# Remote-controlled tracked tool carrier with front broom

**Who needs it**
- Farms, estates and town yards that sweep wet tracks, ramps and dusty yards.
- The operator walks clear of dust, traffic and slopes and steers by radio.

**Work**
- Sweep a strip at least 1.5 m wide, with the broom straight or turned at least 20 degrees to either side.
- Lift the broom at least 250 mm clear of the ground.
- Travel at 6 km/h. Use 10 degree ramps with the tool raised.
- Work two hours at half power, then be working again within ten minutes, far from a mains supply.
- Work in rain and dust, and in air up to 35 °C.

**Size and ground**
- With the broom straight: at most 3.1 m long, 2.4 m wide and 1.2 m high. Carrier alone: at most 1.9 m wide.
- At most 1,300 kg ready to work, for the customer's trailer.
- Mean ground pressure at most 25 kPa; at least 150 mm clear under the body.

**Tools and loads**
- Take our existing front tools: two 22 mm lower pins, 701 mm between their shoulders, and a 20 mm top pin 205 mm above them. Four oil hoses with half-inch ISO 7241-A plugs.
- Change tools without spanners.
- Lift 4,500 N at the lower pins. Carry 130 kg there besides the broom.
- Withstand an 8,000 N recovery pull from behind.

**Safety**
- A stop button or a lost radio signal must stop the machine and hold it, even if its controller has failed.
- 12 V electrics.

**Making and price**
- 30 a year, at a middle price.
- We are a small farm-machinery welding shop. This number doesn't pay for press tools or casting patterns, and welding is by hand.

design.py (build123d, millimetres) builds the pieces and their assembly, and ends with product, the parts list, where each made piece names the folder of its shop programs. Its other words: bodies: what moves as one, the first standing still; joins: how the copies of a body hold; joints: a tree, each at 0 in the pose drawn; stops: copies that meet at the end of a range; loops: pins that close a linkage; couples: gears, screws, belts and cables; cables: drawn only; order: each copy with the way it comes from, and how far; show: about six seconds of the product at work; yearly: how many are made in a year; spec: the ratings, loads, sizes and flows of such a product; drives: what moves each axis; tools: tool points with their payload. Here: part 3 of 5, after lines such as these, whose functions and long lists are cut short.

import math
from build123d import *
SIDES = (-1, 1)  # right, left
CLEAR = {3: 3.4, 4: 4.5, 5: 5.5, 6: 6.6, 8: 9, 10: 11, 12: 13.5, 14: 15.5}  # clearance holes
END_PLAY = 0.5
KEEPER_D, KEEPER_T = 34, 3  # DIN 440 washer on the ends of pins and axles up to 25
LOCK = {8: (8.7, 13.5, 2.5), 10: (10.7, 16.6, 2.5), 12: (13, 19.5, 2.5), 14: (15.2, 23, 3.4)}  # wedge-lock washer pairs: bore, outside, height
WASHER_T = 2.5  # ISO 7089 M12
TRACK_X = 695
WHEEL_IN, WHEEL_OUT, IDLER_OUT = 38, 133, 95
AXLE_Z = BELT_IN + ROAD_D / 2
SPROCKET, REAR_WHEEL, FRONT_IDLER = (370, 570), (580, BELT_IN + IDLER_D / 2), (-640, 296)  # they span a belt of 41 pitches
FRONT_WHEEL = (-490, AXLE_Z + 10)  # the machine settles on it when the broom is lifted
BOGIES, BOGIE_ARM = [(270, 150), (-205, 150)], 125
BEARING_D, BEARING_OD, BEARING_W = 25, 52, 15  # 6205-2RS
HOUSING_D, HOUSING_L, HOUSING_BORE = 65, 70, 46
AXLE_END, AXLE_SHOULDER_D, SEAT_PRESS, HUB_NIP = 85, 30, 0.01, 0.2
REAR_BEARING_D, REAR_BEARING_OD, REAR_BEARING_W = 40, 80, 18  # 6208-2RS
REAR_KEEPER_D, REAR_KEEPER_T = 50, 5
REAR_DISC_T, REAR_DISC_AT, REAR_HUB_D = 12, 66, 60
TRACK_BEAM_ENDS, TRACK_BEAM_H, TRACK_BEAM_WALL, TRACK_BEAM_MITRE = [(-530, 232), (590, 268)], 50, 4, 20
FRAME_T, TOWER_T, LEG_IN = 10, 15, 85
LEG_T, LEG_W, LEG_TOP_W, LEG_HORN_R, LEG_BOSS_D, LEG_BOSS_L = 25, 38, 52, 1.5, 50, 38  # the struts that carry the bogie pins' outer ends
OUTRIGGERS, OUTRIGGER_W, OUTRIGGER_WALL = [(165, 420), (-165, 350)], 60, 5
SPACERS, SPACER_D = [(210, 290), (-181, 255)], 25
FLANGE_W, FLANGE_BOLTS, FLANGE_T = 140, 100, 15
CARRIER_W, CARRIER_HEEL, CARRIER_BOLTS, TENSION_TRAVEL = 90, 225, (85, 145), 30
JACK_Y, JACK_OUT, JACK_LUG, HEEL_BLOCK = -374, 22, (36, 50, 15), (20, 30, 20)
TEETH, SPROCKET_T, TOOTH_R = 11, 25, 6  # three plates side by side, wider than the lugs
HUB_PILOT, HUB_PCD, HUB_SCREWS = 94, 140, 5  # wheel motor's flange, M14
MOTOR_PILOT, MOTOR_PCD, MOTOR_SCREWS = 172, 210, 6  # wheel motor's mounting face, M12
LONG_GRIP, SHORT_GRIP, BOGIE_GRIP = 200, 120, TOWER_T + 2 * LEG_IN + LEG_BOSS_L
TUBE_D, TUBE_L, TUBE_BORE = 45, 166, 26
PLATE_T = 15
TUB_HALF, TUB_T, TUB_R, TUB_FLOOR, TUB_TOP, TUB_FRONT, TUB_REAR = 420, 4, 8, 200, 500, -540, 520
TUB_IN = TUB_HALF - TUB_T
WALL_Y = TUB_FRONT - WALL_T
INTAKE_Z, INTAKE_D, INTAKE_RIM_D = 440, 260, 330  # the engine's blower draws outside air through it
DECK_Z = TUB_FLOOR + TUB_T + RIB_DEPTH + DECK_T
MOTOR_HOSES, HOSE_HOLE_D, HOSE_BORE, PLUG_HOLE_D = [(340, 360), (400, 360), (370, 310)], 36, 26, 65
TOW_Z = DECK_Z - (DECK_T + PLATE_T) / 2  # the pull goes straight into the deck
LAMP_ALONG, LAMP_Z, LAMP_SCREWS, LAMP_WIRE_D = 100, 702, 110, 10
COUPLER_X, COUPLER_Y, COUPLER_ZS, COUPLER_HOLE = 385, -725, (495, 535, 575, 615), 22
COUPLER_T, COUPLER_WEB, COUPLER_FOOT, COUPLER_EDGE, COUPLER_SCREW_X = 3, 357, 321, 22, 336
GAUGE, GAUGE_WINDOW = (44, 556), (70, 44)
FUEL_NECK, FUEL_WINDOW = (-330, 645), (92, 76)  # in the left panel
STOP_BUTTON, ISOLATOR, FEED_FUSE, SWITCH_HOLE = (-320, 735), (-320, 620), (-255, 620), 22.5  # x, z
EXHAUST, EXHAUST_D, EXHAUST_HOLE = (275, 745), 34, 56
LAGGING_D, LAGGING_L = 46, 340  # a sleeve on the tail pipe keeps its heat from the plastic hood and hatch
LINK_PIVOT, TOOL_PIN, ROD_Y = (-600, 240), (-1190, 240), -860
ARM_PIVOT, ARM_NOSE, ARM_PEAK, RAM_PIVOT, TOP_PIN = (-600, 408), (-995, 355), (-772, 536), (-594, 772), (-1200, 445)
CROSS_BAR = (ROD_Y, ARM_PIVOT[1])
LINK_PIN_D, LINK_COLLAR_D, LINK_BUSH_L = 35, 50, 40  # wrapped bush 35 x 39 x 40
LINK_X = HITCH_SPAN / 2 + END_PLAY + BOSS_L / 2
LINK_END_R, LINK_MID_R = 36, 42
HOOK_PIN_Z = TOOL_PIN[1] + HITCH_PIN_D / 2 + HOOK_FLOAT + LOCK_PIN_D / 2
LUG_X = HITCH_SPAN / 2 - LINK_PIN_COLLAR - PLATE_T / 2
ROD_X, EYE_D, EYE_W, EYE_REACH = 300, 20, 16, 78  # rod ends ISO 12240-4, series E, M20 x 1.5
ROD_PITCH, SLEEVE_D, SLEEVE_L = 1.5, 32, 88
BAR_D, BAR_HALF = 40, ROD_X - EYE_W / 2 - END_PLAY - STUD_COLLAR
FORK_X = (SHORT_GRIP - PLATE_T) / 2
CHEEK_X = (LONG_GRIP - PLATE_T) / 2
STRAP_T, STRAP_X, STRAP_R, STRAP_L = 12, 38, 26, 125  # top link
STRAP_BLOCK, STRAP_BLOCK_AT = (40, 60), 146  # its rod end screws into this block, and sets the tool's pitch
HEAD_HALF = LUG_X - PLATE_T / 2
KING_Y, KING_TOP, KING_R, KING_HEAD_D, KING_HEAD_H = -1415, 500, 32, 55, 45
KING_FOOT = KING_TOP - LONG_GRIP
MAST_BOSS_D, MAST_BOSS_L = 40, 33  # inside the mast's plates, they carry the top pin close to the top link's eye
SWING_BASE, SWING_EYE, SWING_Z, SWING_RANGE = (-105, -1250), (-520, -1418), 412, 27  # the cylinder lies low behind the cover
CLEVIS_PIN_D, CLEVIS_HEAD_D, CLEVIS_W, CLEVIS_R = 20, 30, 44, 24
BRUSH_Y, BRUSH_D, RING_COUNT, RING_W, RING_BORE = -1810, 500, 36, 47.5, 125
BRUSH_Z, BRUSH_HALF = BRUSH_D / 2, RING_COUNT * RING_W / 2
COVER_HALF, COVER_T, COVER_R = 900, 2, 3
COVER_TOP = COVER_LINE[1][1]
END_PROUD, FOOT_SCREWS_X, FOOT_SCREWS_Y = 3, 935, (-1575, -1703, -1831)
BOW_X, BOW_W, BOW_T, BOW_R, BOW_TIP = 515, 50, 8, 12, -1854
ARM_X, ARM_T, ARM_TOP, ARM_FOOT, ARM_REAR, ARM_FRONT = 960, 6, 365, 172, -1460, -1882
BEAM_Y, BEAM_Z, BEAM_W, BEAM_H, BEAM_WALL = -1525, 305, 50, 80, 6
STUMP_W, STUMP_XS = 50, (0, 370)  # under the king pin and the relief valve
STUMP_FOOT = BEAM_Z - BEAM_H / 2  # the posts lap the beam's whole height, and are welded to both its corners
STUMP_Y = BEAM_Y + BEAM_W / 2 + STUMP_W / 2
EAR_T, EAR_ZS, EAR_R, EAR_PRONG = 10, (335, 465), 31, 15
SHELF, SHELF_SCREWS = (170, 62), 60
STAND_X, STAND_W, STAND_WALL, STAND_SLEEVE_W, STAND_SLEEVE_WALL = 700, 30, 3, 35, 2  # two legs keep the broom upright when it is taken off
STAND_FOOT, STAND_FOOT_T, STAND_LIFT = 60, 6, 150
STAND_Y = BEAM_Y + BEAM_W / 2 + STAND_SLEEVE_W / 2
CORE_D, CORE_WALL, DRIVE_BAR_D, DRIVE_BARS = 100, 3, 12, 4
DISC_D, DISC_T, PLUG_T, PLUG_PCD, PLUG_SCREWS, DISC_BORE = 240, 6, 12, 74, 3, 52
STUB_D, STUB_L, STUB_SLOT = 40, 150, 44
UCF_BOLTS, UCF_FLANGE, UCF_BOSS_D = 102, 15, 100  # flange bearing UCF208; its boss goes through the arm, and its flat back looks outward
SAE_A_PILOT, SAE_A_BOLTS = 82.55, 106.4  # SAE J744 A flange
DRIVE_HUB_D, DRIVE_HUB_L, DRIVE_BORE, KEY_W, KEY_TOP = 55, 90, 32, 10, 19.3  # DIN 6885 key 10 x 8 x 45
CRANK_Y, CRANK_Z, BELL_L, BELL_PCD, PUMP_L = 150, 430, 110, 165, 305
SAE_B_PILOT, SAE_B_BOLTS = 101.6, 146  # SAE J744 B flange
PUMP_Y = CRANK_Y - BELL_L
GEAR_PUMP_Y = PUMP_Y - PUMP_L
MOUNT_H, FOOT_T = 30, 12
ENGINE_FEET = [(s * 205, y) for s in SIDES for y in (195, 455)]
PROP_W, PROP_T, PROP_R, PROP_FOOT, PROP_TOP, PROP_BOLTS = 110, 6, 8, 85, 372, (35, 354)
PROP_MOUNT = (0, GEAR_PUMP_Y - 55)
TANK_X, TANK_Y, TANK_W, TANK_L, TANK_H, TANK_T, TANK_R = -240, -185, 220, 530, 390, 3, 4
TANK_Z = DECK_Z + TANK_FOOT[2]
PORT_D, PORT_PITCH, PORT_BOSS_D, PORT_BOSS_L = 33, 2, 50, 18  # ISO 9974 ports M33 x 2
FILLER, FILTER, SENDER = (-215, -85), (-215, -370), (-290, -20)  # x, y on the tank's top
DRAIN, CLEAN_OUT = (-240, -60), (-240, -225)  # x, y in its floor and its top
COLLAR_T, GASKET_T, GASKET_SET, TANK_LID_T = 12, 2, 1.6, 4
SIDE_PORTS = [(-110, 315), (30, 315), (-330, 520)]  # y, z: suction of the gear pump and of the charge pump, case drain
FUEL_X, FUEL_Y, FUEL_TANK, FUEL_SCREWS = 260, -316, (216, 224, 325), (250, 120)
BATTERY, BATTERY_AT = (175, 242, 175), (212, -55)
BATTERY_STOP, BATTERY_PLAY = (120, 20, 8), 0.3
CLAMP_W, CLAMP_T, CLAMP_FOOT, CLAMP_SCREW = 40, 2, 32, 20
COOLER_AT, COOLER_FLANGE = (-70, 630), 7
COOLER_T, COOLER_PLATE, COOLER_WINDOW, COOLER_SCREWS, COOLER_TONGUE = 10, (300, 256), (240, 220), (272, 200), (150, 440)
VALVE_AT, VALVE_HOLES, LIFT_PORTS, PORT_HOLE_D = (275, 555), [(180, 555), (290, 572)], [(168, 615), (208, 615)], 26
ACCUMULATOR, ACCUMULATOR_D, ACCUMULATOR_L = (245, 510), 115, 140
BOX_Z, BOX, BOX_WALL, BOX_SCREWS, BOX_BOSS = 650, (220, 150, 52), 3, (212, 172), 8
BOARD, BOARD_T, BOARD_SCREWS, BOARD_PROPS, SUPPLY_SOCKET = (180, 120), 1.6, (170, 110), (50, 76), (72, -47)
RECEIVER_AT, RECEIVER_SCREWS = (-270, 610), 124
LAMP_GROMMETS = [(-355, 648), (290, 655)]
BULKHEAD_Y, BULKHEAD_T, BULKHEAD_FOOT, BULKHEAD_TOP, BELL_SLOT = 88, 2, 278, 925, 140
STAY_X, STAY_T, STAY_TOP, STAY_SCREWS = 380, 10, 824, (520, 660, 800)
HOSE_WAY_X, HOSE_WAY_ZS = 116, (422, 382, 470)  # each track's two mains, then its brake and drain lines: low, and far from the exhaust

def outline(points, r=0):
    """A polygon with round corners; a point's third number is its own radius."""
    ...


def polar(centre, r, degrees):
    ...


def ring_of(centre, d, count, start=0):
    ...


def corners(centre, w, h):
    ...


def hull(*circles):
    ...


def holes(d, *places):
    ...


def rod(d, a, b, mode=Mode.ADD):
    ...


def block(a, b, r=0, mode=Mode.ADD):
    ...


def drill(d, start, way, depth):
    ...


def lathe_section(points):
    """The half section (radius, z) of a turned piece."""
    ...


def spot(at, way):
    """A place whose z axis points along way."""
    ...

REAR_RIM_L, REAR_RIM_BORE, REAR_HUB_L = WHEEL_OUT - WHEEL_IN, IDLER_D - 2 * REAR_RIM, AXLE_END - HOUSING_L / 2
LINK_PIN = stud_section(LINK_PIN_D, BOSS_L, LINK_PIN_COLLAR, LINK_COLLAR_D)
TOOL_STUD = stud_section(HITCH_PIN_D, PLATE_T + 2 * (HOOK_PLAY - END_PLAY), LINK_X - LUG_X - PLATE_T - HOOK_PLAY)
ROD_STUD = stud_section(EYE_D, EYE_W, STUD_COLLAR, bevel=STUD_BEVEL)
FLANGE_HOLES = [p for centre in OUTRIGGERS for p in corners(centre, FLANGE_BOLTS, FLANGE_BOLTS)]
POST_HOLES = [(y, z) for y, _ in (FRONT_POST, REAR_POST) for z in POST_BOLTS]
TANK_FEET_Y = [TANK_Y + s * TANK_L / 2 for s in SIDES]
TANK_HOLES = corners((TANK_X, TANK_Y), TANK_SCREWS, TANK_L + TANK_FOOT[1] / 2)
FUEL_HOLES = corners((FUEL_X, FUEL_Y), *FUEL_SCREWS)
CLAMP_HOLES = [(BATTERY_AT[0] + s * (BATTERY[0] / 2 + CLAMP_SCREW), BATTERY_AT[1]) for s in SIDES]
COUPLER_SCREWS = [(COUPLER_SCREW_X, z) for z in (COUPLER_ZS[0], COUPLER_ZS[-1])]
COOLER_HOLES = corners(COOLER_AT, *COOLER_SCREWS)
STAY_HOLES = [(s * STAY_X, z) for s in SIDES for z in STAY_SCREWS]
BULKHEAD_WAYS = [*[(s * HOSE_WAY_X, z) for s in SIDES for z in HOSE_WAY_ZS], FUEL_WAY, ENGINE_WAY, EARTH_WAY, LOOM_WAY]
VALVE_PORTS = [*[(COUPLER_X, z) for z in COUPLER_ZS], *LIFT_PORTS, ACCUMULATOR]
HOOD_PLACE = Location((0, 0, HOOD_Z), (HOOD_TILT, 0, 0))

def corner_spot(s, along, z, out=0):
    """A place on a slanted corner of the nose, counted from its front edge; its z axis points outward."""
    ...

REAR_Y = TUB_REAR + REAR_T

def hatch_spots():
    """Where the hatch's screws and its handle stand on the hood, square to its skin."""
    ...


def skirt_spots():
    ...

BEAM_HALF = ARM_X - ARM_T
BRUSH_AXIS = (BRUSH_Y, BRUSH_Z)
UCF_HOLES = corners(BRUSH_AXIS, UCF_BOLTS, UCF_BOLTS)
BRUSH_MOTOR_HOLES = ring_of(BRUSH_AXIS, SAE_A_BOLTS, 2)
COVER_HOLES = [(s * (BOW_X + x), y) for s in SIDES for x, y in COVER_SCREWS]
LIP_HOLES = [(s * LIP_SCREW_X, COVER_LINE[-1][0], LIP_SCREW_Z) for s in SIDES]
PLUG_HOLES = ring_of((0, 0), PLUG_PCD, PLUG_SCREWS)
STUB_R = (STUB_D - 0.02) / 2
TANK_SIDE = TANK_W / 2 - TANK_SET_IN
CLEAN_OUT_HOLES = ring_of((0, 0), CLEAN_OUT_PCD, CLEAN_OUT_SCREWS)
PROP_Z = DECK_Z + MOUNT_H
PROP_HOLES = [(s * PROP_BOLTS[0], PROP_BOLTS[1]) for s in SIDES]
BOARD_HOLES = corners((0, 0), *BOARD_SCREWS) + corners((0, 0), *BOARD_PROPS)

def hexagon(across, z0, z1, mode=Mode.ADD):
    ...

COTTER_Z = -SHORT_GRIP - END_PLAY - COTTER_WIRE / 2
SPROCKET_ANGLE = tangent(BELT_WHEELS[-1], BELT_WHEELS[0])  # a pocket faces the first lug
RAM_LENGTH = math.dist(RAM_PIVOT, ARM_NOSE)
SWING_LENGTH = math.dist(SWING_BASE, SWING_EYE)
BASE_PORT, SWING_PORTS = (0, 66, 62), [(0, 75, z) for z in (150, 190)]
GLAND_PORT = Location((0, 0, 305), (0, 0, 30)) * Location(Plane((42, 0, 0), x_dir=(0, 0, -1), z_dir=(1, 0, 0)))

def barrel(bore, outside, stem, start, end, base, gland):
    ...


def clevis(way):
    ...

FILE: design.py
def make_swing_barrel():
    """It closes to 365 between its eyes, and opens to 540."""
    with BuildPart() as ram:
        clevis(1)
        block((-20, 22, 130), (20, 62, 210), 2)  # relief and check valves
        for x, y, z in SWING_PORTS:
            rod(20, (x, y, z), (x, 60, z))
        rod(10, (0, 38, 70), (0, 38, 270))
        for z in (70, 270):
            rod(20, (0, 46, z), (0, 15, z))
        barrel(40, 50, 22, 44, 290, 19, 26)
    return ram.part


def make_swing_piston():
    with BuildPart() as piston:
        clevis(-1)
        rod(22, (0, 0, -40), (0, 0, -290))
        rod(40, (0, 0, -276), (0, 0, -302))
    return piston.part


def make_bristle_ring():
    """A convoluted wafer; its two drive pins straddle a bar of the core."""
    hub, tip, half = RING_BORE / 2 + 18, BRUSH_D / 2 - 0.1, RING_W / 2
    tufts = []
    for angle in range(0, 360, 8):
        wave = 10 * math.sin(math.radians(3 * angle))
        fan = [(hub - 4, -7), (tip, -13.5), (tip - 45, 0), (tip, 13.5), (hub - 4, 7)]
        tuft = Solid.extrude(Face(Wire.make_polygon([(r, -4.5, z + wave) for r, z in fan])), (0, 9, 0))
        tufts.append(Rot(0, 0, angle) * tuft)
    with BuildPart() as ring:
        with BuildSketch():
            Circle(hub)
            holes(RING_BORE, (0, 0))
            with Locations(*[(RING_BORE / 2 - 4, s * (DRIVE_BAR_D / 2 + 2.5)) for s in SIDES]):
                Rectangle(10, 4)
        extrude(amount=half, both=True)
        add(tufts, clean=False)
    return ring.part


GRUB_D, GRUB_Z, GRUB_WAYS = 8, -28, [(*polar((0, 0), 1, a), 0) for a in (60, 180)]


def make_bearing_flange():
    """Origin: the face of its flange that bears on the arm; its boss points to -z."""
    star = [corner for k in range(4) for corner in ((*polar((0, 0), 45, 90 * k), 80), (*polar((0, 0), 110, 90 * k + 45), 14))]
    with BuildPart() as housing:
        with BuildSketch():
            add(outline(star))
            holes(16, *corners((0, 0), UCF_BOLTS, UCF_BOLTS))
        extrude(amount=UCF_FLANGE)
        rod(UCF_BOSS_D, (0, 0, 0), (0, 0, -21))
        rod(7, (-48, 0, -13), (-62, 0, -13))  # grease nipple
        drill(53.1, (0, 0, UCF_FLANGE), (0, 0, -1), 36)
        drill(66, (0, 0, UCF_FLANGE), (0, 0, -1), 7)
        drill(80, (0, 0, 4.1), (0, 0, -1), 20.2)
    return housing.part


def make_bearing_insert():
    with BuildPart() as insert:
        rod(53, (0, 0, 13), (0, 0, -36))
        rod(79.9, (0, 0, 4), (0, 0, -16))
        drill(STUB_D, (0, 0, 13), (0, 0, -1), 49)
        for way in GRUB_WAYS:
            drill(GRUB_D, (0, 0, GRUB_Z), way, 27)
    return insert.part


BRUSH_PORTS = [(s * 20, 62, 55) for s in SIDES]


def make_brush_motor():
    with BuildPart() as motor:
        with BuildSketch():
            add(hull((-SAE_A_BOLTS / 2, 0, 13), (0, 0, 46)))
            add(hull((SAE_A_BOLTS / 2, 0, 13), (0, 0, 45.9)))
            holes(CLEAR[12], *ring_of((0, 0), SAE_A_BOLTS, 2))
        extrude(amount=14)
        rod(SAE_A_PILOT, (0, 0, 0), (0, 0, -ARM_T))
        rod(80, (0, 0, 0), (0, 0, 110))
        rod(100, (0, 0, 110), (0, 0, 162))
        block((-36, 20, 28), (36, 50, 85), 4)
        for x, y, z in BRUSH_PORTS:
            rod(26, (x, y, z), (x, 45, z))
        drill(DRIVE_BORE + 0.1, (0, 0, -ARM_T), (0, 0, 1), 60)
        drill(44.1, (0, 0, 19.9), (0, 0, 1), 20.2)
    return motor.part


def keyed_shaft(d, start, end, key, key_from, key_to, slack=0, mode=Mode.ADD):
    rod(d + slack, (0, 0, start), (0, 0, end), mode)
    block((0, -(key + slack) / 2, key_from), (d / 2 + min(key * 0.37, 3) + slack, (key + slack) / 2, key_to), mode=mode)


def make_brush_motor_shaft():
    with BuildPart() as shaft:
        keyed_shaft(DRIVE_BORE - 0.02, 53.5, -68, KEY_W - 0.02, -20, -65)
        rod(44, (0, 0, 20), (0, 0, 40))
    return shaft.part


RELIEF_H = 50
RELIEF_INLETS, RELIEF_OUTLETS = [(x, 0, RELIEF_H + 78) for x in (-36, 36)], [(118, y, 25) for y in (-19, 19)]


def make_relief_block():
    with BuildPart() as valve:
        block((-80, -35, 0), (80, 35, RELIEF_H), 2)
        for x, y, z in RELIEF_INLETS:
            with Locations((x, y)):
                hexagon(24, RELIEF_H, RELIEF_H + 12)
                hexagon(24, RELIEF_H + 20, RELIEF_H + 36)
            rod(22, (x, y, z), (x, y, RELIEF_H))
        for x, y, z in RELIEF_OUTLETS:
            rod(22, (x, y, z), (75, y, z))
        rod(24, (-135, 0, 25), (-75, 0, 25))  # cartridge
        for s in SIDES:
            drill(CLEAR[8], (s * SHELF_SCREWS, 0, 0), (0, 0, 1), RELIEF_H)
    return valve.part


COUPLER_L, COUPLER_TAIL, NIPPLE_L, UNION_L = 150, 30, 22, 12
BEND_AT, BEND_R, BEND_LEG, BEND_LEAN = 180, 30, 65, 12


def coupler_body():
    """Socket, with the hose's plug in it."""
    revolve(lathe_section([(0, -COUPLER_TAIL), (COUPLER_HOLE / 2, -COUPLER_TAIL), (COUPLER_HOLE / 2, 0), (13, 0), (13, 30), (18, 30), (18, 42), (16.5, 44), (16.5, 54), (18, 56),
                           (18, 68), (11, 68), (11, 110), (0, 110)]), Axis.Z)
    for z0, z1 in ((0, 22), (74, 90), (94, 107)):
        hexagon(27, z0, z1)


def make_coupler():
    with BuildPart() as coupler:
        coupler_body()
        rod(25, (0, 0, 110), (0, 0, COUPLER_L))
    return coupler.part


def make_elbow_coupler():
    with BuildPart() as coupler:
        coupler_body()
        rod(15, (0, 0, 110), (0, 0, BEND_AT))
        with BuildSketch(Plane.XY.offset(BEND_AT)):
            Circle(7.5)
        revolve(axis=Axis((0, -BEND_R, BEND_AT), (1, 0, 0)), revolution_arc=90)
        rod(15, (0, -BEND_R, BEND_AT + BEND_R), (0, -BEND_R - 20, BEND_AT + BEND_R))
        rod(25, (0, -BEND_R - 20, BEND_AT + BEND_R), (0, -BEND_R - BEND_LEG, BEND_AT + BEND_R))
    return coupler.part


PIPE_L = TUB_FRONT - NIPPLE_L - (COUPLER_Y - COUPLER_T + COUPLER_TAIL)


def make_tool_pipe():
    """Origin: the end of the valve block's nipple."""
    with BuildPart() as pipe:
        rod(15, (0, 0, 0), (0, 0, PIPE_L))
        for z, way in ((0, -1), (PIPE_L, 1)):
            hexagon(27, z - 6 * way, z + UNION_L * way)
            drill(COUPLER_HOLE, (0, 0, z), (0, 0, way), UNION_L)
        drill(12, (0, 0, 0), (0, 0, 1), PIPE_L)
    return pipe.part


def make_panel_nut(d, high=6):
    with BuildPart() as nut:
        hexagon(d + 5, 0, high)
        drill(d, (0, 0, 0), (0, 0, 1), high)
    return nut.part


LAMP_SLEEVE = 8


def make_lamp():
    with BuildPart() as lamp:
        with BuildSketch():
            RectangleRounded(156, 34, 10)
        extrude(amount=14)
        fillet(lamp.edges().group_by(Axis.Z)[-1], 4)
        rod(LAMP_WIRE_D - 0.4, (0, 0, 0), (0, 0, -LAMP_SLEEVE))  # the lead's rubber sleeve
        for s in SIDES:
            drill(5, (s * LAMP_SCREWS / 2, 0, 0), (0, 0, 1), 12)
    return lamp.part


SWITCH_D = 22


def make_stop_button():
    with BuildPart() as button:
        revolve(lathe_section([(0, -42), (SWITCH_D / 2, -42), (SWITCH_D / 2, 0), (15, 0), (15, 8), (9, 8), (9, 18), (20, 18), (20, 27, 5), (0, 30)]), Axis.Z)
    return button.part


def make_isolator():
    with BuildPart() as switch:
        rod(SWITCH_D, (0, 0, 0), (0, 0, -42))
        rod(44, (0, 0, 0), (0, 0, 14))
        block((-5, -28, 12), (5, 28, 36), 3)
    return switch.part

def make_fuse_holder():
    with BuildPart() as holder:
        rod(SWITCH_D, (0, 0, 0), (0, 0, -42))
        rod(30, (0, 0, 0), (0, 0, 5))
        rod(20, (0, 0, 5), (0, 0, 16))
    return holder.part


BELL_HOLES = ring_of((0, 0), BELL_PCD, 4, 45)
ENGINE_FOOT_Z = DECK_Z + MOUNT_H - CRANK_Z


BLOWER_D, BLOWER_FACE = 290, 345


def make_engine():
    """Origin: the crankshaft where it leaves the case; the flywheel and its blower are at the rear."""
    tail_x, tail_z, silencer_y, outlet_y, eye = EXHAUST[0], EXHAUST[1] - CRANK_Z, 25, 5, INTAKE_Z - CRANK_Z
    with BuildPart() as engine:
        block((-115, 0, ENGINE_FOOT_Z), (115, 280, 105), 15)
        rod(BLOWER_D, (0, 262, eye), (0, BLOWER_FACE, eye))
        for d in range(INTAKE_D - 20, 60, -24):  # the blower's guard
            drill(d, (0, BLOWER_FACE, eye), (0, -1, 0), 10)
            rod(d - 16, (0, BLOWER_FACE - 10, eye), (0, BLOWER_FACE, eye))
        block((-105, 105, 190), (105, 280, 320), 25)  # air filter
        block((-35, 110, 90), (35, 200, 200))  # carburettor
        rod(76, (150, 130, -45), (150, 270, -45))  # starter
        rod(74, (-110, 100, -40), (-200, 100, -40))  # oil filter
        rod(20, (-95, 244, 0), (-250, 244, 150))  # oil filler tube, with the dipstick in its cap
        rod(21, (-250, 244, 142), (-250, 244, 300))
        rod(36, (-250, 244, 300), (-250, 244, 330))
        for s in SIDES:
            with Locations(Location((0, 155 + s * 14, 0), (0, s * 45, 0))):
                rod(108, (0, 0, 90), (0, 0, 235))
                for z in range(140, 230, 18):
                    block((-68, -72, z), (68, 72, z + 5))
                block((-58, -66, 230), (58, 66, 288), 12)
            rod(46, (s * 165, 110, 180), (s * 165, silencer_y - 18, 180))  # header in its guard
            rod(40, (s * 165, silencer_y, 172), (s * 165, silencer_y, tail_z))
        rod(110, (-190, silencer_y, tail_z), (190, silencer_y, tail_z))
        rod(35, (180, outlet_y, tail_z), (tail_x + 20, outlet_y, tail_z))
        rod(EXHAUST_D, (tail_x, outlet_y, tail_z), (tail_x, REAR_Y - CRANK_Y + 70, tail_z))
        drill(30, (tail_x, REAR_Y - CRANK_Y + 70, tail_z), (0, -1, 0), 200)
        for x, y in ENGINE_FEET:
            block((0, y - CRANK_Y - 21, ENGINE_FOOT_Z), (x * 1.12, y - CRANK_Y + 21, ENGINE_FOOT_Z + FOOT_T))
            drill(CLEAR[10], (x, y - CRANK_Y, ENGINE_FOOT_Z), (0, 0, 1), FOOT_T)
        drill(28.7, (0, 0, 0), (0, 1, 0), 80)
        for x, z in BELL_HOLES:
            drill(10, (x, 0, z), (0, 1, 0), 22)
    return engine.part


def make_exhaust_sleeve():
    screw_y = LAGGING_D / 2 + 4
    with BuildPart() as lagging:
        rod(LAGGING_D, (0, 0, 0), (0, 0, LAGGING_L))
        for z in (15, LAGGING_L - 15):  # the band clamps, with their worm screws
            rod(LAGGING_D + 2, (0, 0, z - 6), (0, 0, z + 6))
            rod(10, (-12, screw_y, z), (12, screw_y, z))
        drill(EXHAUST_D, (0, 0, 0), (0, 0, 1), LAGGING_L)
    return lagging.part


CRANK_KEYED, PUMP_KEYED = (28.6, 6.35), (22.2, 6.35)


def make_crankshaft():
    with BuildPart() as shaft:
        keyed_shaft(CRANK_KEYED[0], -79.5, 52, CRANK_KEYED[1], 15, 52)
    return shaft.part


def make_pump_shaft():
    with BuildPart() as shaft:
        keyed_shaft(PUMP_KEYED[0], 59.5, -52, PUMP_KEYED[1], -15, -52)
    return shaft.part


def make_coupling():
    with BuildPart() as coupling:
        rod(65, (0, 0, 15), (0, 0, BELL_L - 15))
        keyed_shaft(CRANK_KEYED[0], 15, 52, CRANK_KEYED[1], 15, 52, 0.02, Mode.SUBTRACT)
        keyed_shaft(PUMP_KEYED[0], BELL_L - 15, BELL_L - 52, PUMP_KEYED[1], BELL_L - 15, BELL_L - 52, 0.02, Mode.SUBTRACT)
    return coupling.part


def make_bell_housing():
    with BuildPart() as bell:
        revolve(lathe_section([(55, 0), (98, 0), (98, FOOT_T), (62, FOOT_T), (62, BELL_L - 18), (55, BELL_L - 18)]), Axis.Z)
        with BuildSketch(Plane.XY.offset(BELL_L)):
            Circle(62)
            SlotCenterToCenter(SAE_B_BOLTS, 34)
            holes(SAE_B_PILOT + 0.05, (0, 0))
            holes(12, *ring_of((0, 0), SAE_B_BOLTS, 2))
        extrude(amount=-18)
        for hole in BELL_HOLES:
            drill(CLEAR[10], (*hole, 0), (0, 0, 1), FOOT_T)
    return bell.part


PUMP_PORTS = [[(s * 104, z - CRANK_Z, along) for z in HOSE_WAY_ZS[:2]] for s, along in zip(SIDES, (185, 85))]  # right track, left track
BRAKE_PORTS, DRAIN_PORTS = [[(s * 30, 76, z) for s in SIDES] for z in (65, 120)]
CHARGE_INLET, CASE_OUTLET = (0, -105, 85), (0, 80, 255)
PUMP_COILS = [(s * 95, 40, z) for s in SIDES for z in (90, 225)]


def make_tandem_pump():
    """Origin: its mounting face; y is up and z runs forward."""
    with BuildPart() as pump:
        with BuildSketch():
            Circle(60)
            SlotCenterToCenter(SAE_B_BOLTS, 32)
            holes(CLEAR[12], *ring_of((0, 0), SAE_B_BOLTS, 2))
        extrude(amount=14)
        rod(SAE_B_PILOT, (0, 0, 0), (0, 0, -9))
        rod(100, (0, 0, 0), (0, 0, PUMP_L - 20))
        for z in (35, 170):
            block((-56, -62, z), (56, 66, z + 110), 10)
        block((-68, -90, PUMP_L - 26), (68, 52, PUMP_L))
        for x, y, z in (*PUMP_PORTS[0], *PUMP_PORTS[1]):
            rod(28, (x * 1.13, y, z + 30), (x / 3, y, z + 30))
            rod(26, (x, y, z), (x, y, z + 30))
        for x, y, z in (*BRAKE_PORTS, *DRAIN_PORTS, CASE_OUTLET):
            rod(28, (x, y, z), (x, 50, z))
        x, y, z = CHARGE_INLET
        rod(28, (x, y - 15, z + 25), (x, -50, z + 25))
        rod(26, (x, y, z), (x, y, z + 25))
        for x, y, z in PUMP_COILS:
            rod(38, (x, y, z), (0, y, z))
        drill(22.3, (0, 0, -9), (0, 0, 1), 69)
        drill(SAE_A_PILOT + 0.05, (0, 0, PUMP_L), (0, 0, -1), 8)
        for hole in [*ring_of((0, 0), SAE_A_BOLTS, 2), *[(x, z - CRANK_Z) for x, z in PROP_HOLES]]:
            drill(10, (*hole, PUMP_L), (0, 0, -1), 22)
    return pump.part


def make_gear_pump():
    with BuildPart() as pump:
        with BuildSketch():
            Circle(46)
            SlotCenterToCenter(SAE_A_BOLTS, 24)
            holes(CLEAR[10], *ring_of((0, 0), SAE_A_BOLTS, 2))
        extrude(amount=FOOT_T)
        rod(SAE_A_PILOT, (0, 0, 0), (0, 0, -6))
        block((-40, -48, FOOT_T - 8), (40, 48, 100), 8)
        rod(38, (0, -28, 62), (120, -28, 62))  # suction elbow
        rod(36, (100, -28, 62), (100, -28, 35))
        rod(26, (0, 10, 90), (0, 10, 112))
    return pump.part


def make_rubber_mount():
    with BuildPart() as mount:
        rod(50, (0, 0, 0), (0, 0, MOUNT_H))
        rod(10, (0, 0, 0), (0, 0, -15))
        drill(10, (0, 0, MOUNT_H), (0, 0, -1), 16)
    return mount.part


def make_port_fitting(*steps, stem=None):
    """A unit that screws into a tank port: (diameter, height) steps above its hexagon, and a stem that reaches into the oil."""
    with BuildPart() as fitting:
        rod(PORT_D, (0, 0, 0), (0, 0, -PORT_BOSS_L))
        if stem:
            rod(stem[0], (0, 0, 0), (0, 0, -stem[1]))
        hexagon(41, 0, 12)
        z = 12
        for d, high in steps:
            rod(d, (0, 0, z), (0, 0, z := z + high))
    return fitting.part


FUEL_TAP = (-75, 80, FUEL_TANK[2] + 15)


def make_fuel_tank():
    """Its neck rises through the left panel, so that it is filled from outside."""
    width, length, height = FUEL_TANK
    mouth, way = Vector(TUB_IN - FUEL_X, FUEL_NECK[0] - FUEL_Y, FUEL_NECK[1] - DECK_Z - 8), Vector(*polar((0, 0), 1, 30)).rotate(Axis.X, 90)
    with BuildPart() as tank:
        block((-width / 2, -length / 2, 0), (width / 2, length / 2, height), 20)
        rod(48, mouth - way * 160, mouth + way * 20)
        rod(62, mouth + way * 8, mouth + way * 30)
        rod(14, FUEL_TAP, (*FUEL_TAP[:2], height - 5))
        for x, y in corners((0, 0), *FUEL_SCREWS):
            block((x * 0.6, y - 16, 0), (x * 1.11, y + 16, 10))
            drill(CLEAR[8], (x, y, 0), (0, 0, 1), 10)
    return tank.part


BATTERY_POLES = [(-55, s * 95, BATTERY[2] + 18) for s in SIDES]


def make_battery():
    width, length, height = BATTERY
    with BuildPart() as battery:
        block((-width / 2, -length / 2, 0), (width / 2, length / 2, height), 4)
        for x, y, z in BATTERY_POLES:
            rod(18, (x, y, z), (x, y, height - 1))
    return battery.part


POLE_FUSE = (0, 20, 34)


def make_terminal_fuse():
    """Origin: the foot of the battery's plus pole."""
    with BuildPart() as fuse:
        block((-15, -15, 1), (15, 40, POLE_FUSE[2]), 3)
        drill(18, (0, 0, 0), (0, 0, 1), 18)
    return fuse.part


COOLER_PORTS = [(-22, -152, s * 70) for s in SIDES]


def make_oil_cooler():
    """Origin: the middle of its mounting face; the fan is on the -x side, and blows out through the core."""
    with BuildPart() as cooler:
        block((-COOLER_FLANGE, -146, -122), (0, 146, 122))
        block((-58, -126, -120), (-2, 126, 120), 3)
        rod(233, (-58, 0, 0), (-84, 0, 0))
        drill(225, (-84, 0, 0), (1, 0, 0), 24)
        rod(90, (-58, 0, 0), (-104, 0, 0))
        for angle in range(0, 360, 60):
            with Locations(Location((-72, 0, 0), (angle, 0, 0)) * Location((0, 0, 74), (0, 0, 20))):
                Box(3, 44, 66)
        for x, y, z in COOLER_PORTS:
            rod(28, (x, y, z), (x, -120, z))
        for y, z in corners((0, 0), *COOLER_SCREWS):
            drill(CLEAR[8], (0, y, z), (-1, 0, 0), COOLER_FLANGE)
    return cooler.part


def make_valve_block():
    """Origin: the middle of the face on the wall; three spool sections stand behind the manifold."""
    with BuildPart() as valve:
        block((-125, 0, -80), (125, 55, 80), 2)
        for x in (-99, -43, 13):
            block((x - 23, 50, -35), (x + 23, 102, 35), 2)
            rod(44, (x, 79, -88), (x, 79, 88))
        rod(30, (65, 50, -35), (65, 95, -35))  # main relief
        rod(36, (65, 50, 20), (65, 105, 20))  # float valve
        for x, z in VALVE_PORTS:
            rod(COUPLER_HOLE, (x - VALVE_AT[0], 1, z - VALVE_AT[1]), (x - VALVE_AT[0], -NIPPLE_L, z - VALVE_AT[1]))
        for d, places in ((10, VALVE_HOLES), (8, COUPLER_SCREWS)):
            for x, z in places:
                drill(d, (x - VALVE_AT[0], 0, z - VALVE_AT[1]), (0, 1, 0), 22)
    return valve.part


def make_accumulator():
    """Origin: the end of the valve block's nipple."""
    r = ACCUMULATOR_D / 2
    with BuildPart() as accumulator:
        revolve(lathe_section([(0, 0), (14, 0), (14, 12), (r, 12, 42), (r, ACCUMULATOR_L - 12, 42), (11, ACCUMULATOR_L - 12), (11, ACCUMULATOR_L), (0, ACCUMULATOR_L)]), Axis.Z)
        hexagon(32, -UNION_L, 8)
        drill(COUPLER_HOLE, (0, 0, 0), (0, 0, -1), UNION_L)
    return accumulator.part


LID_HOLES = corners((0, 0), BOX[0] - 14, BOX[1] - 14)
GLANDS, GLAND_Z = (-68, -34, 0, 34, 68), 32
PLUG_Y, PLUG_TOP = -48, 24  # the row of sockets on the board


def make_control_box():
    width, height, depth = BOX
    with BuildPart() as box:
        with BuildSketch():
            RectangleRounded(width, height, 7)
        extrude(amount=depth)
        block((BOX_WALL - width / 2, BOX_WALL - height / 2, BOX_WALL), (width / 2 - BOX_WALL, height / 2 - BOX_WALL, depth), mode=Mode.SUBTRACT)
        for hole in LID_HOLES:
            rod(12, (*hole, 1), (*hole, depth))
            drill(4, (*hole, depth), (0, 0, -1), 14)
        for hole in BOARD_HOLES:
            rod(7, (*hole, 1), (*hole, BOX_WALL + BOX_BOSS))
            drill(3, (*hole, BOX_WALL + BOX_BOSS), (0, 0, -1), 8)
        for x, y in corners((0, 0), *BOX_SCREWS):
            block((x - 10, math.copysign(height / 2 - 1, y), 0), (x + 10, y * 1.1, 4))
            drill(CLEAR[6], (x, y, 0), (0, 0, 1), 4)
        for x in GLANDS:
            rod(24, (x, 1 - height / 2, GLAND_Z), (x, -16 - height / 2, GLAND_Z))
            drill(15, (x, -16 - height / 2, GLAND_Z), (0, 1, 0), 16 + BOX_WALL)
    return box.part


def make_box_lid():
    with BuildPart() as lid:
        with BuildSketch():
            RectangleRounded(*BOX[:2], 7)
            holes(CLEAR[4], *LID_HOLES)
        extrude(amount=4)
    return lid.part


def make_receiver():
    with BuildPart() as receiver:
        block((-50, 0, -40), (50, 48, 40), 5)
        block((-72, 0, -12), (72, 4, 12))
        rod(10, (30, 37, 30), (30, 37, 130))  # aerial
        for s in SIDES:
            drill(CLEAR[6], (s * RECEIVER_SCREWS / 2, 0, 0), (0, 1, 0), 4)
    return receiver.part


# ---------------------------------------------------------------- where the copies stand

UP, DOWN, FORE, AFT = (0, 0, 1), (0, 0, -1), (0, -1, 0), (0, 1, 0)
AXLES = [REAR_WHEEL, *[(y + s * BOGIE_ARM, AXLE_Z) for y, _ in BOGIES for s in (1, -1)], FRONT_WHEEL, FRONT_IDLER]
ROAD_AXLES = AXLES[1:-1]


def on_track(offset, centres=((0, 0),), turn=0):
    """Plates in both track units, right first."""
    return [Location((s * (TRACK_X + offset), *c), (turn, 0, 0)) for s in SIDES for c in centres]


def across_track(offset, centres, way=1):
    """Round pieces in both track units, pointing outward (1) or inward (-1)."""
    return [spot((s * (TRACK_X + offset), *c), (s * way, 0, 0)) for s in SIDES for c in centres]


def both_sides(x, centres, way=1):
    return across_track(x - TRACK_X, centres, way)


def both_ends(middles, reach):
    """At both ends of each round piece, pointing away from its middle."""
    return [middle * Rot(flip, 0, 0) * Pos(0, 0, reach) for middle in middles for flip in (0, 180)]


def along(places, z):
    return [place * Pos(0, 0, z) for place in places]


def far_side(places, z):
    """Behind each place by z, pointing the other way."""
    return [place * Rot(180, 0, 0) * Pos(0, 0, z) for place in places]


def pair(x):
    return [Pos(s * x, 0, 0) for s in SIDES]


def aimed(a, b, pin_axis):
    """At a, pointing to b."""
    return Location(Plane(a, x_dir=pin_axis, z_dir=Vector(b) - Vector(a)))


AXLE_MIDDLES = across_track(0, AXLES)
REAR_MIDDLES, LIGHT_MIDDLES = across_track(0, AXLES[:1]), across_track(0, AXLES[1:])
TOWER_OUT = -LEG_IN - TOWER_T / 2
CARRIER_SCREWS = across_track(1.5 * FRAME_T, [(FRONT_IDLER[0] + y, FRONT_IDLER[1]) for y in CARRIER_BOLTS])
JACK_LENGTH = 80
PIVOT_TUBES = [*across_track(0, BOGIES), spot((0, *ARM_PIVOT), (1, 0, 0)), Pos(0, KING_Y, KING_TOP - LONG_GRIP / 2)]
BOGIE_PINS = across_track(-LEG_IN - TOWER_T, BOGIES, -1)
LONG_PINS = [spot((LONG_GRIP / 2, *p), (1, 0, 0)) for p in (ARM_PIVOT, RAM_PIVOT)]
SHORT_PINS = [spot((SHORT_GRIP / 2, *ARM_NOSE), (1, 0, 0))]
TOP_LINK = aimed((0, *ARM_NOSE), (0, *TOP_PIN), (1, 0, 0))
CLEVIS_PINS = [Pos(*p, SWING_Z + CLEVIS_W / 2) for p in (SWING_BASE, SWING_EYE)]
LINK_PINS, TOOL_PINS = [both_sides(LUG_X + PLATE_T / 2, [p]) for p in (LINK_PIVOT, TOOL_PIN)]
TOP_LOCK = spot((SHORT_GRIP / 2, *TOP_PIN), (1, 0, 0))
ROD_FOOT = (ROD_Y, LINK_PIVOT[1])
ROD_STUDS = [*both_sides(BAR_HALF, [CROSS_BAR]), *both_sides(LINK_X - PLATE_T / 2, [ROD_FOOT], -1)]
ROD_MIDDLES = [Pos(s * ROD_X, ROD_Y, (CROSS_BAR[1] + ROD_FOOT[1]) / 2) for s in SIDES]
KING = Pos(0, KING_Y, KING_TOP)
PIN_ENDS = [*far_side(BOGIE_PINS, BOGIE_GRIP + END_PLAY), *far_side(LONG_PINS, LONG_GRIP + END_PLAY), *far_side(SHORT_PINS, SHORT_GRIP + END_PLAY), *far_side([KING], LONG_GRIP + END_PLAY),
            *far_side(CLEVIS_PINS, CLEVIS_W + END_PLAY), *along(TOOL_PINS, TOOL_STUD[0][0][1]), *along(ROD_STUDS, ROD_STUD[0][0][1])]
LINK_PIN_ENDS = along(LINK_PINS, LINK_PIN[0][0][1])
KEEPER_FACES = [*along(PIN_ENDS, KEEPER_T), *along(LINK_PIN_ENDS, REAR_KEEPER_T)]
FLANGE_SEATS = both_sides(TUB_HALF + FLANGE_T, FLANGE_HOLES)
FLANGE_GRIP = FLANGE_T + TUB_T + PLATE_T
MOTOR_SEATS = across_track(-LEG_IN, ring_of(SPROCKET, MOTOR_PCD, MOTOR_SCREWS))
SPROCKET_SEATS = across_track(SPROCKET_T / 2, ring_of(SPROCKET, HUB_PCD, HUB_SCREWS, SPROCKET_ANGLE))
ENGINE_SEATS = [Pos(*p, PROP_Z + FOOT_T) for p in ENGINE_FEET]
BRACKET_SEATS = [*[spot((x, GEAR_PUMP_Y - PROP_T, z), FORE) for x, z in PROP_HOLES], Pos(*PROP_MOUNT, PROP_Z + PROP_T)]
FOOT_SEATS = [Pos(s * FOOT_SCREWS_X, y, ARM_TOP + COVER_T) for s in SIDES for y in FOOT_SCREWS_Y]
LIP_SEATS = [spot(p, FORE) for p in LIP_HOLES]
POST_SCREWS = both_sides(TUB_HALF, POST_HOLES)
WELL_NUTS = [HOOD_PLACE * place for place in skirt_spots()]
*HATCH_STUDS, LATCH = [HOOD_PLACE * place for place in hatch_spots()]
LAMPS = [corner_spot(s, LAMP_ALONG, LAMP_Z) for s in SIDES]
COUPLERS = [spot((COUPLER_X, COUPLER_Y - COUPLER_T, z), FORE) for z in COUPLER_ZS]
SWITCHES = [spot((x, REAR_Y, z), AFT) for x, z in (STOP_BUTTON, ISOLATOR, FEED_FUSE)]
CRANK, PUMP, GEAR_PUMP = [spot((0, y, CRANK_Z), FORE) for y in (CRANK_Y, PUMP_Y, GEAR_PUMP_Y)]
TANK = Pos(TANK_X, TANK_Y, TANK_Z)
PORTS = [*[Pos(x, y, TANK_Z + TANK_H) for x, y in (FILLER, FILTER, SENDER)], spot((TANK_X - TANK_W / 2, *GAUGE), (-1, 0, 0)), *[spot((TANK_X + TANK_SIDE, *p), (1, 0, 0)) for p in SIDE_PORTS],
         spot((*DRAIN, TANK_Z), DOWN)]
TANK_COLLAR = Pos(*CLEAN_OUT, TANK_Z + TANK_H)
PORT_FACES = along(PORTS, PORT_BOSS_L)
CONTROL_BOX = Location(Plane((0, TUB_FRONT, BOX_Z), x_dir=(-1, 0, 0), z_dir=AFT))
BRUSH = spot((0, *BRUSH_AXIS), (1, 0, 0))
PLUG = BRUSH * Pos(0, 0, -BRUSH_HALF)
PLUG_SEATS = far_side([PLUG * Pos(*p) for p in PLUG_HOLES], DISC_T)
UCF = spot((-ARM_X, *BRUSH_AXIS), (-1, 0, 0))
UCF_SCREWS = [spot((-ARM_X - UCF_FLANGE, *p), (-1, 0, 0)) for p in UCF_HOLES]
BRUSH_MOTOR = BRUSH * Pos(0, 0, ARM_X)
BRUSH_MOTOR_SCREWS = [spot((ARM_X + 14, *p), (1, 0, 0)) for p in BRUSH_MOTOR_HOLES]
RELIEF = Pos(STUMP_XS[1], STUMP_Y, KING_TOP)
WIRE_RINGS = range(2, RING_COUNT - 1, 3)  # every third ring is of steel wire
RINGS = [BRUSH * Pos(0, 0, (k + 0.5) * RING_W - BRUSH_HALF) * Rot(0, 0, 180 * k) for k in range(RING_COUNT)]
RAM_ENDS, SWING_ENDS = [(0, *p) for p in (RAM_PIVOT, ARM_NOSE)], [(*p, SWING_Z) for p in (SWING_BASE, SWING_EYE)]
RAM, SWING_RAM = aimed(*RAM_ENDS, (1, 0, 0)), aimed(*SWING_ENDS, UP)

PLACES = {
    # chassis
    "Tub": [Pos()],
    "Front wall": [Pos(0, TUB_FRONT, 0)],
    "Rear wall": [Pos(0, REAR_Y, 0)],
    "Rib": [Pos(0, y, 0) for y, _ in OUTRIGGERS],
    "Deck": [Pos(0, 0, DECK_Z)],
    "Doubler": [place * Rot(0, 0, turn) for place in both_sides(TUB_IN, OUTRIGGERS, -1) for turn in (0, 180)],
    "Cheek": pair(CHEEK_X),
    "Link lug": pair(LUG_X),
    "Tow eye": [Pos(0, REAR_Y, TOW_Z)],
    "Cooler plate": [Pos(TUB_IN, 0, 0)],
    "Bulkhead stay": [Pos(s * STAY_X, BULKHEAD_Y - STAY_T / 2, DECK_Z) for s in SIDES],
    "Intake seal": [spot((0, TUB_REAR, INTAKE_Z), FORE)],
    "Hose grommet": both_sides(TUB_HALF, MOTOR_HOSES),
    # track units
    "Track web": on_track(0),
    "Tower plate": on_track(TOWER_OUT),
    "Rear leg": on_track(LEG_IN + LEG_T / 2),
    "Front leg": on_track(LEG_IN + LEG_T / 2),
    "Leg boss": across_track(LEG_IN + LEG_BOSS_L / 2, BOGIES),
    "Leg spacer": across_track(FRAME_T / 2, SPACERS),
    "Outrigger": both_sides(TUB_HALF + FLANGE_T, OUTRIGGERS),
    "Outrigger gusset": [place * Rot(0, 0, turn) for place in both_sides(TUB_HALF + FLANGE_T, OUTRIGGERS) for turn in (0, 180)],
    "Track beam": [aimed(*[(s * (TRACK_X - (LEG_IN + FRAME_T / 2) / 2), *end) for end in TRACK_BEAM_ENDS], (1, 0, 0)) for s in SIDES],
    "Front wheel rib": [Location(Plane((s * (TRACK_X - FRAME_T / 2), *FRONT_WHEEL), x_dir=(-s, 0, 0), z_dir=(0, s, 0))) for s in SIDES],
    "Rear wheel rib": [Location(Plane((s * (TRACK_X - FRAME_T / 2), *REAR_WHEEL), x_dir=(-s, 0, 0), z_dir=(0, s, 0))) for s in SIDES],
    "Outrigger flange": both_sides(TUB_HALF, OUTRIGGERS),
    "Jack lug": [Location(Plane((s * (TRACK_X + FRAME_T / 2), JACK_Y, FRONT_IDLER[1]), x_dir=(s, 0, 0), z_dir=AFT)) for s in SIDES],
    "Bogie beam": on_track(0, BOGIES),
    "Idler carrier": [Location((s * TRACK_X, *FRONT_IDLER), (0, 90 - 90 * s, 0)) for s in SIDES],
    "Carrier heel": [Location(Plane((s * (TRACK_X + 1.5 * FRAME_T), FRONT_IDLER[0] + CARRIER_HEEL, FRONT_IDLER[1]), x_dir=(s, 0, 0), z_dir=AFT)) for s in SIDES],
    "Bearing housing": LIGHT_MIDDLES,
    "Axle": LIGHT_MIDDLES,
    "Outer ring": both_ends(LIGHT_MIDDLES, HOUSING_L / 2 - BEARING_W),
    "Inner ring": both_ends(LIGHT_MIDDLES, HOUSING_L / 2 - BEARING_W),
    "Rear housing": REAR_MIDDLES,
    "Rear axle": REAR_MIDDLES,
    "Rear outer ring": both_ends(REAR_MIDDLES, HOUSING_L / 2 - REAR_BEARING_W),
    "Rear inner ring": both_ends(REAR_MIDDLES, HOUSING_L / 2 - REAR_BEARING_W),
    "Rear wheel": both_ends(REAR_MIDDLES, WHEEL_IN + REAR_RIM_L / 2),
    "Rear wheel disc": both_ends(REAR_MIDDLES, REAR_DISC_AT),
    "Rear wheel hub": both_ends(REAR_MIDDLES, AXLE_END - REAR_HUB_L / 2),
    "Road wheel": both_ends(across_track(0, ROAD_AXLES), 0),
    "Front idler": both_ends(across_track(0, [FRONT_IDLER]), 0),
    "Wheel washer": both_ends(LIGHT_MIDDLES, AXLE_END),
    "Wheel lock": both_ends(LIGHT_MIDDLES, AXLE_END + KEEPER_T),
    "Wheel screw": both_ends(LIGHT_MIDDLES, AXLE_END + KEEPER_T + LOCK[10][2]),
    "Rear keeper": both_ends(REAR_MIDDLES, AXLE_END),
    "Rear lock": both_ends(REAR_MIDDLES, AXLE_END + REAR_KEEPER_T),
    "Rear screw": both_ends(REAR_MIDDLES, AXLE_END + REAR_KEEPER_T + LOCK[10][2]),
    "Carrier bolt": CARRIER_SCREWS,
    "Carrier washer": far_side(CARRIER_SCREWS, 2 * FRAME_T),
    "Carrier nut": far_side(CARRIER_SCREWS, 2 * FRAME_T + WASHER_T),
    "Jack screw": [spot((s * (TRACK_X + JACK_OUT), FRONT_IDLER[0] + CARRIER_HEEL + JACK_LENGTH, FRONT_IDLER[1]), AFT) for s in SIDES],
    "Jack nut": [spot((s * (TRACK_X + JACK_OUT), JACK_Y + JACK_LUG[2] / 2, FRONT_IDLER[1]), AFT) for s in SIDES],
    "Track motor": [Location(Plane((s * (TRACK_X - LEG_IN - TOWER_T), *SPROCKET), x_dir=(0, s, 0), z_dir=(s, 0, 0))) for s in SIDES],
    "Motor hub": [Location(Plane((s * (TRACK_X - SPROCKET_T / 2), *SPROCKET), x_dir=(0, *polar((0, 0), 1, SPROCKET_ANGLE)), z_dir=(s, 0, 0))) for s in SIDES],
    "Motor lock": MOTOR_SEATS,
    "Motor bolt": along(MOTOR_SEATS, LOCK[12][2]),
    "Sprocket": on_track(0, [SPROCKET], SPROCKET_ANGLE),
    "Tooth ring": [place * Pos(s * SPROCKET_T, 0, 0) for place in on_track(0, [SPROCKET], SPROCKET_ANGLE) for s in SIDES],
    "Sprocket drum": both_ends(across_track(0, [SPROCKET]), 1.5 * SPROCKET_T),
    "Sprocket lock": SPROCKET_SEATS,
    "Sprocket bolt": along(SPROCKET_SEATS, LOCK[14][2]),
    "Rubber track": on_track(0),
    "Flange washer": FLANGE_SEATS,
    "Flange bolt": along(FLANGE_SEATS, WASHER_T),
    "Doubler washer": far_side(FLANGE_SEATS, FLANGE_GRIP),
    "Flange nut": far_side(FLANGE_SEATS, FLANGE_GRIP + WASHER_T),
    # pivots
    "Pivot tube": PIVOT_TUBES,
    "Flanged bush": both_ends(PIVOT_TUBES, TUBE_L / 2),
    "Bogie pin": BOGIE_PINS,
    "Long pin": LONG_PINS,
    "Short pin": SHORT_PINS,
    "King pin": [KING],
    "Clevis pin": CLEVIS_PINS,
    "Link pin": LINK_PINS,
    "Tool pin": TOOL_PINS,
    "Rod stud": ROD_STUDS,
    "Pin washer": PIN_ENDS,
    "Link keeper": LINK_PIN_ENDS,
    "Pin lock": KEEPER_FACES,
    "Pin screw": along(KEEPER_FACES, LOCK[10][2]),
    # hitch
    "Lift plate": pair(FORK_X),
    "Cross bar": [spot((0, *CROSS_BAR), (1, 0, 0))],
    "Top gusset": [place * Rot(0, 0, 90 - 90 * s) for s, place in zip(SIDES, both_sides(SHORT_GRIP / 2, [CROSS_BAR]))],
    "Front gusset": [place * Rot(0, 0, 90) for place in both_sides(SHORT_GRIP / 2, [CROSS_BAR])],
    "Lift barrel": [RAM],
    "Ram elbow": [RAM * GLAND_PORT],
    "Lift piston": along([RAM], RAM_LENGTH),
    "Rod sleeve": ROD_MIDDLES,
    "Rod nut": [*both_ends(ROD_MIDDLES, SLEEVE_L / 2), *along([TOP_LINK], STRAP_BLOCK_AT + STRAP_BLOCK[1] / 2)],
    "Rod end": far_side([*both_ends(ROD_MIDDLES, (CROSS_BAR[1] - ROD_FOOT[1]) / 2), *along([TOP_LINK], math.dist(ARM_NOSE, TOP_PIN))], 0),
    "Lower link": pair(LINK_X),
    "Link boss": both_sides(LINK_X, [LINK_PIVOT]),
    "Link bush": both_sides(LINK_X - LINK_BUSH_L / 2, [LINK_PIVOT]),
    "Hook pin": [spot((s * LINK_X, TOOL_PIN[0] - LINK_END_R, HOOK_PIN_Z), FORE) for s in SIDES],
    "Top strap": [TOP_LINK * place for place in pair(STRAP_X)],
    "Strap spacer": [TOP_LINK * Location(Plane((0, 0, STRAP_BLOCK_AT), x_dir=AFT, z_dir=(1, 0, 0)))],
    "Top pin": [TOP_LOCK],
    "Top cotter": along([TOP_LOCK], COTTER_Z),
    "Head beam": [spot((-HEAD_HALF, *TOOL_PIN), (1, 0, 0))],
    "Head cap": [Pos(s * LUG_X, *TOOL_PIN) for s in SIDES],
    "Mast plate": pair(FORK_X),
    "Mast boss": both_sides(FORK_X - (PLATE_T + MAST_BOSS_L) / 2, [TOP_PIN]),
    "King top plate": [Pos(0, 0, KING_TOP)],
    "King foot plate": [Pos(0, 0, KING_FOOT)],
    "Swing lug": [Pos(*SWING_BASE, SWING_Z)],
    "Swing barrel": [SWING_RAM],
    "Swing piston": along([SWING_RAM], SWING_LENGTH),
    # broom
    "Broom beam": [spot((-BEAM_HALF, BEAM_Y, BEAM_Z), (1, 0, 0))],
    "Broom post": [Pos(x, STUMP_Y, STUMP_FOOT) for x in STUMP_XS],
    "Swing post": [Pos(SWING_EYE[0], STUMP_Y, STUMP_FOOT)],

    "King ear": [Pos(0, KING_Y, z) for z in EAR_ZS],
    "Swing ear": [Pos(*SWING_EYE, SWING_Z)],
    "Valve shelf": [RELIEF],
    "Stand sleeve": [Pos(s * STAND_X, STAND_Y, BEAM_Z - BEAM_H / 2) for s in SIDES],
    "Stand leg": [Pos(s * STAND_X, STAND_Y, STAND_LIFT + STAND_FOOT_T) for s in SIDES],
    "Stand foot": [Pos(s * STAND_X, STAND_Y, STAND_LIFT) for s in SIDES],
    "Stand pin": both_sides(STAND_X + STAND_SLEEVE_W / 2, [(STAND_Y, BEAM_Z)]),
    "Bearing arm": [Pos()],
    "Motor arm": [Pos()],
    "Arm ledge": [Location((0, 0, ARM_TOP - ARM_T / 2), (0, 90 - 90 * s, 0)) for s in SIDES],
    "Cover bow": pair(BOW_X),
    "Broom cover": [Pos()],
    "Right end plate": [Pos()],
    "Left end plate": [Pos()],
    "Cover screw": [Pos(*p, COVER_TOP) for p in COVER_HOLES],
    "Foot screw": FOOT_SEATS,
    "Foot nut": far_side(FOOT_SEATS, COVER_T + ARM_T),
    "Lip screw": LIP_SEATS,
    "Lip nut": far_side(LIP_SEATS, COVER_T),
    "Core tube": [BRUSH],
    "Drive bar": [BRUSH * Pos(*p, 10 - BRUSH_HALF) for p in ring_of((0, 0), CORE_D + DRIVE_BAR_D, DRIVE_BARS)],
    "Core plug": [PLUG],
    "Stub shaft": along([PLUG], PLUG_T + 6),
    "Drive disc": along([BRUSH], BRUSH_HALF),
    "Drive hub": along([BRUSH], BRUSH_HALF + DRIVE_HUB_L / 2),
    "Bristle ring": [place for k, place in enumerate(RINGS) if k not in WIRE_RINGS],
    "Wire ring": [RINGS[k] for k in WIRE_RINGS],
    "Retaining plate": along([PLUG], -DISC_T),
    "Retaining lock": PLUG_SEATS,
    "Retaining screw": along(PLUG_SEATS, LOCK[8][2]),
    "Bearing flange": [UCF],
    "Bearing insert": [UCF],
    "Grub screw": [UCF * spot(Vector(0, 0, GRUB_Z) + Vector(way) * (STUB_R + GRUB_D), way) for way in GRUB_WAYS],
    "Bearing bolt": UCF_SCREWS,
    "Bearing nut": far_side(UCF_SCREWS, UCF_FLANGE + ARM_T),
    "Brush motor": [BRUSH_MOTOR],
    "Brush motor shaft": [BRUSH_MOTOR],
    "Brush motor bolt": BRUSH_MOTOR_SCREWS,
    "Brush motor nut": far_side(BRUSH_MOTOR_SCREWS, 14 + ARM_T),
    "Relief block": [RELIEF],
    "Relief screw": [RELIEF * Pos(s * SHELF_SCREWS, 0, RELIEF_H) for s in SIDES],
    # power pack
    "Rubber mount": [Pos(*p, DECK_Z) for p in (*ENGINE_FEET, PROP_MOUNT)],
    "Engine": [Pos(0, CRANK_Y, CRANK_Z)],
    "Exhaust sleeve": [spot((EXHAUST[0], TUB_REAR, EXHAUST[1]), FORE)],
    "Crankshaft": [CRANK],
    "Coupling": [CRANK],
    "Bell housing": [CRANK],
    "Tandem pump": [PUMP],
    "Pump shaft": [PUMP],
    "Gear pump": [GEAR_PUMP],
    "Pump bracket": [Pos()],
    "Engine lock": ENGINE_SEATS,
    "Engine screw": along(ENGINE_SEATS, LOCK[10][2]),
    "Bell screw": [CRANK * Pos(*p, FOOT_T) for p in BELL_HOLES],
    "Pump screw": [PUMP * Pos(*p, 14) for p in ring_of((0, 0), SAE_B_BOLTS, 2)],
    "Gear pump screw": [GEAR_PUMP * Pos(*p, FOOT_T) for p in ring_of((0, 0), SAE_A_BOLTS, 2)],
    "Bracket lock": BRACKET_SEATS,
    "Bracket screw": along(BRACKET_SEATS, LOCK[10][2]),
    "Bulkhead": [Pos(0, BULKHEAD_Y, 0)],
    "Heat shield": [Pos(0, BULKHEAD_Y + BULKHEAD_T, 0)],
    "Bulkhead grommet": [spot((x, BULKHEAD_Y + BULKHEAD_T, z), AFT) for x, z in BULKHEAD_WAYS],
    "Bulkhead screw": [spot((x, BULKHEAD_Y + BULKHEAD_T, z), AFT) for x, z in STAY_HOLES],
    # tanks, valves and electrics
    "Tank shell": [TANK],
    "Tank cover": [TANK],
    "Tank baffle": [TANK * Pos(0, -TANK_L / 6, 0)],
    "Tank foot": [Location((TANK_X, y, DECK_Z), (0, 0, turn)) for y, turn in zip(TANK_FEET_Y, (180, 0))],
    "Port boss": along(PORTS, PORT_BOSS_L / 2),
    "Filler cap": PORT_FACES[0:1],
    "Return filter": PORT_FACES[1:2],
    "Oil sender": PORT_FACES[2:3],
    "Sight glass": PORT_FACES[3:4],
    "Suction strainer": PORT_FACES[4:6],
    "Drain fitting": PORT_FACES[6:7],
    "Drain plug": PORT_FACES[7:],
    "Tank collar": [TANK_COLLAR],
    "Tank gasket": along([TANK_COLLAR], COLLAR_T),
    "Tank lid": along([TANK_COLLAR], COLLAR_T + GASKET_SET),
    "Tank lid screw": [TANK_COLLAR * Pos(*p, COLLAR_T + GASKET_SET + TANK_LID_T) for p in CLEAN_OUT_HOLES],
    "Tank screw": [Pos(*p, TANK_Z) for p in TANK_HOLES],
    "Fuel tank": [Pos(FUEL_X, FUEL_Y, DECK_Z)],
    "Fuel tank screw": [Pos(*p, DECK_Z + 10) for p in FUEL_HOLES],
    "Battery": [Pos(*BATTERY_AT, DECK_Z)],
    "Terminal fuse": [Pos(*BATTERY_AT, DECK_Z) * Pos(*BATTERY_POLES[0][:2], BATTERY[2])],
    "Battery stop": [Pos(BATTERY_AT[0], BATTERY_AT[1] + s * (BATTERY[1] / 2 + BATTERY_PLAY + BATTERY_STOP[1] / 2), DECK_Z) for s in SIDES],
    "Battery clamp": [Location((*BATTERY_AT, DECK_Z), (0, 0, turn)) for turn in (180, 0)],
    "Clamp screw": [Pos(*p, DECK_Z + CLAMP_T) for p in CLAMP_HOLES],
    "Oil cooler": [Pos(TUB_IN - COOLER_T, *COOLER_AT)],
    "Cooler screw": [spot((TUB_IN - COOLER_T - COOLER_FLANGE, *p), (-1, 0, 0)) for p in COOLER_HOLES],
    "Valve block": [Pos(VALVE_AT[0], TUB_FRONT, VALVE_AT[1])],
    "Valve screw": [spot((x, WALL_Y, z), FORE) for x, z in VALVE_HOLES],
    "Accumulator": [spot((ACCUMULATOR[0], TUB_FRONT - NIPPLE_L, ACCUMULATOR[1]), FORE)],
    "Wall grommet": [spot((x, WALL_Y, z), FORE) for x, z in LAMP_GROMMETS],
    "Control box": [CONTROL_BOX],
    "Control board": along([CONTROL_BOX], BOX_WALL + BOX_BOSS),
    "Board screw": [CONTROL_BOX * Pos(*p, BOX_WALL + BOX_BOSS + BOARD_T) for p in BOARD_HOLES],
    "Box lid": along([CONTROL_BOX], BOX[2]),
    "Lid screw": [CONTROL_BOX * Pos(*p, BOX[2] + 4) for p in LID_HOLES],
    "Receiver": [Pos(RECEIVER_AT[0], TUB_FRONT, RECEIVER_AT[1])],
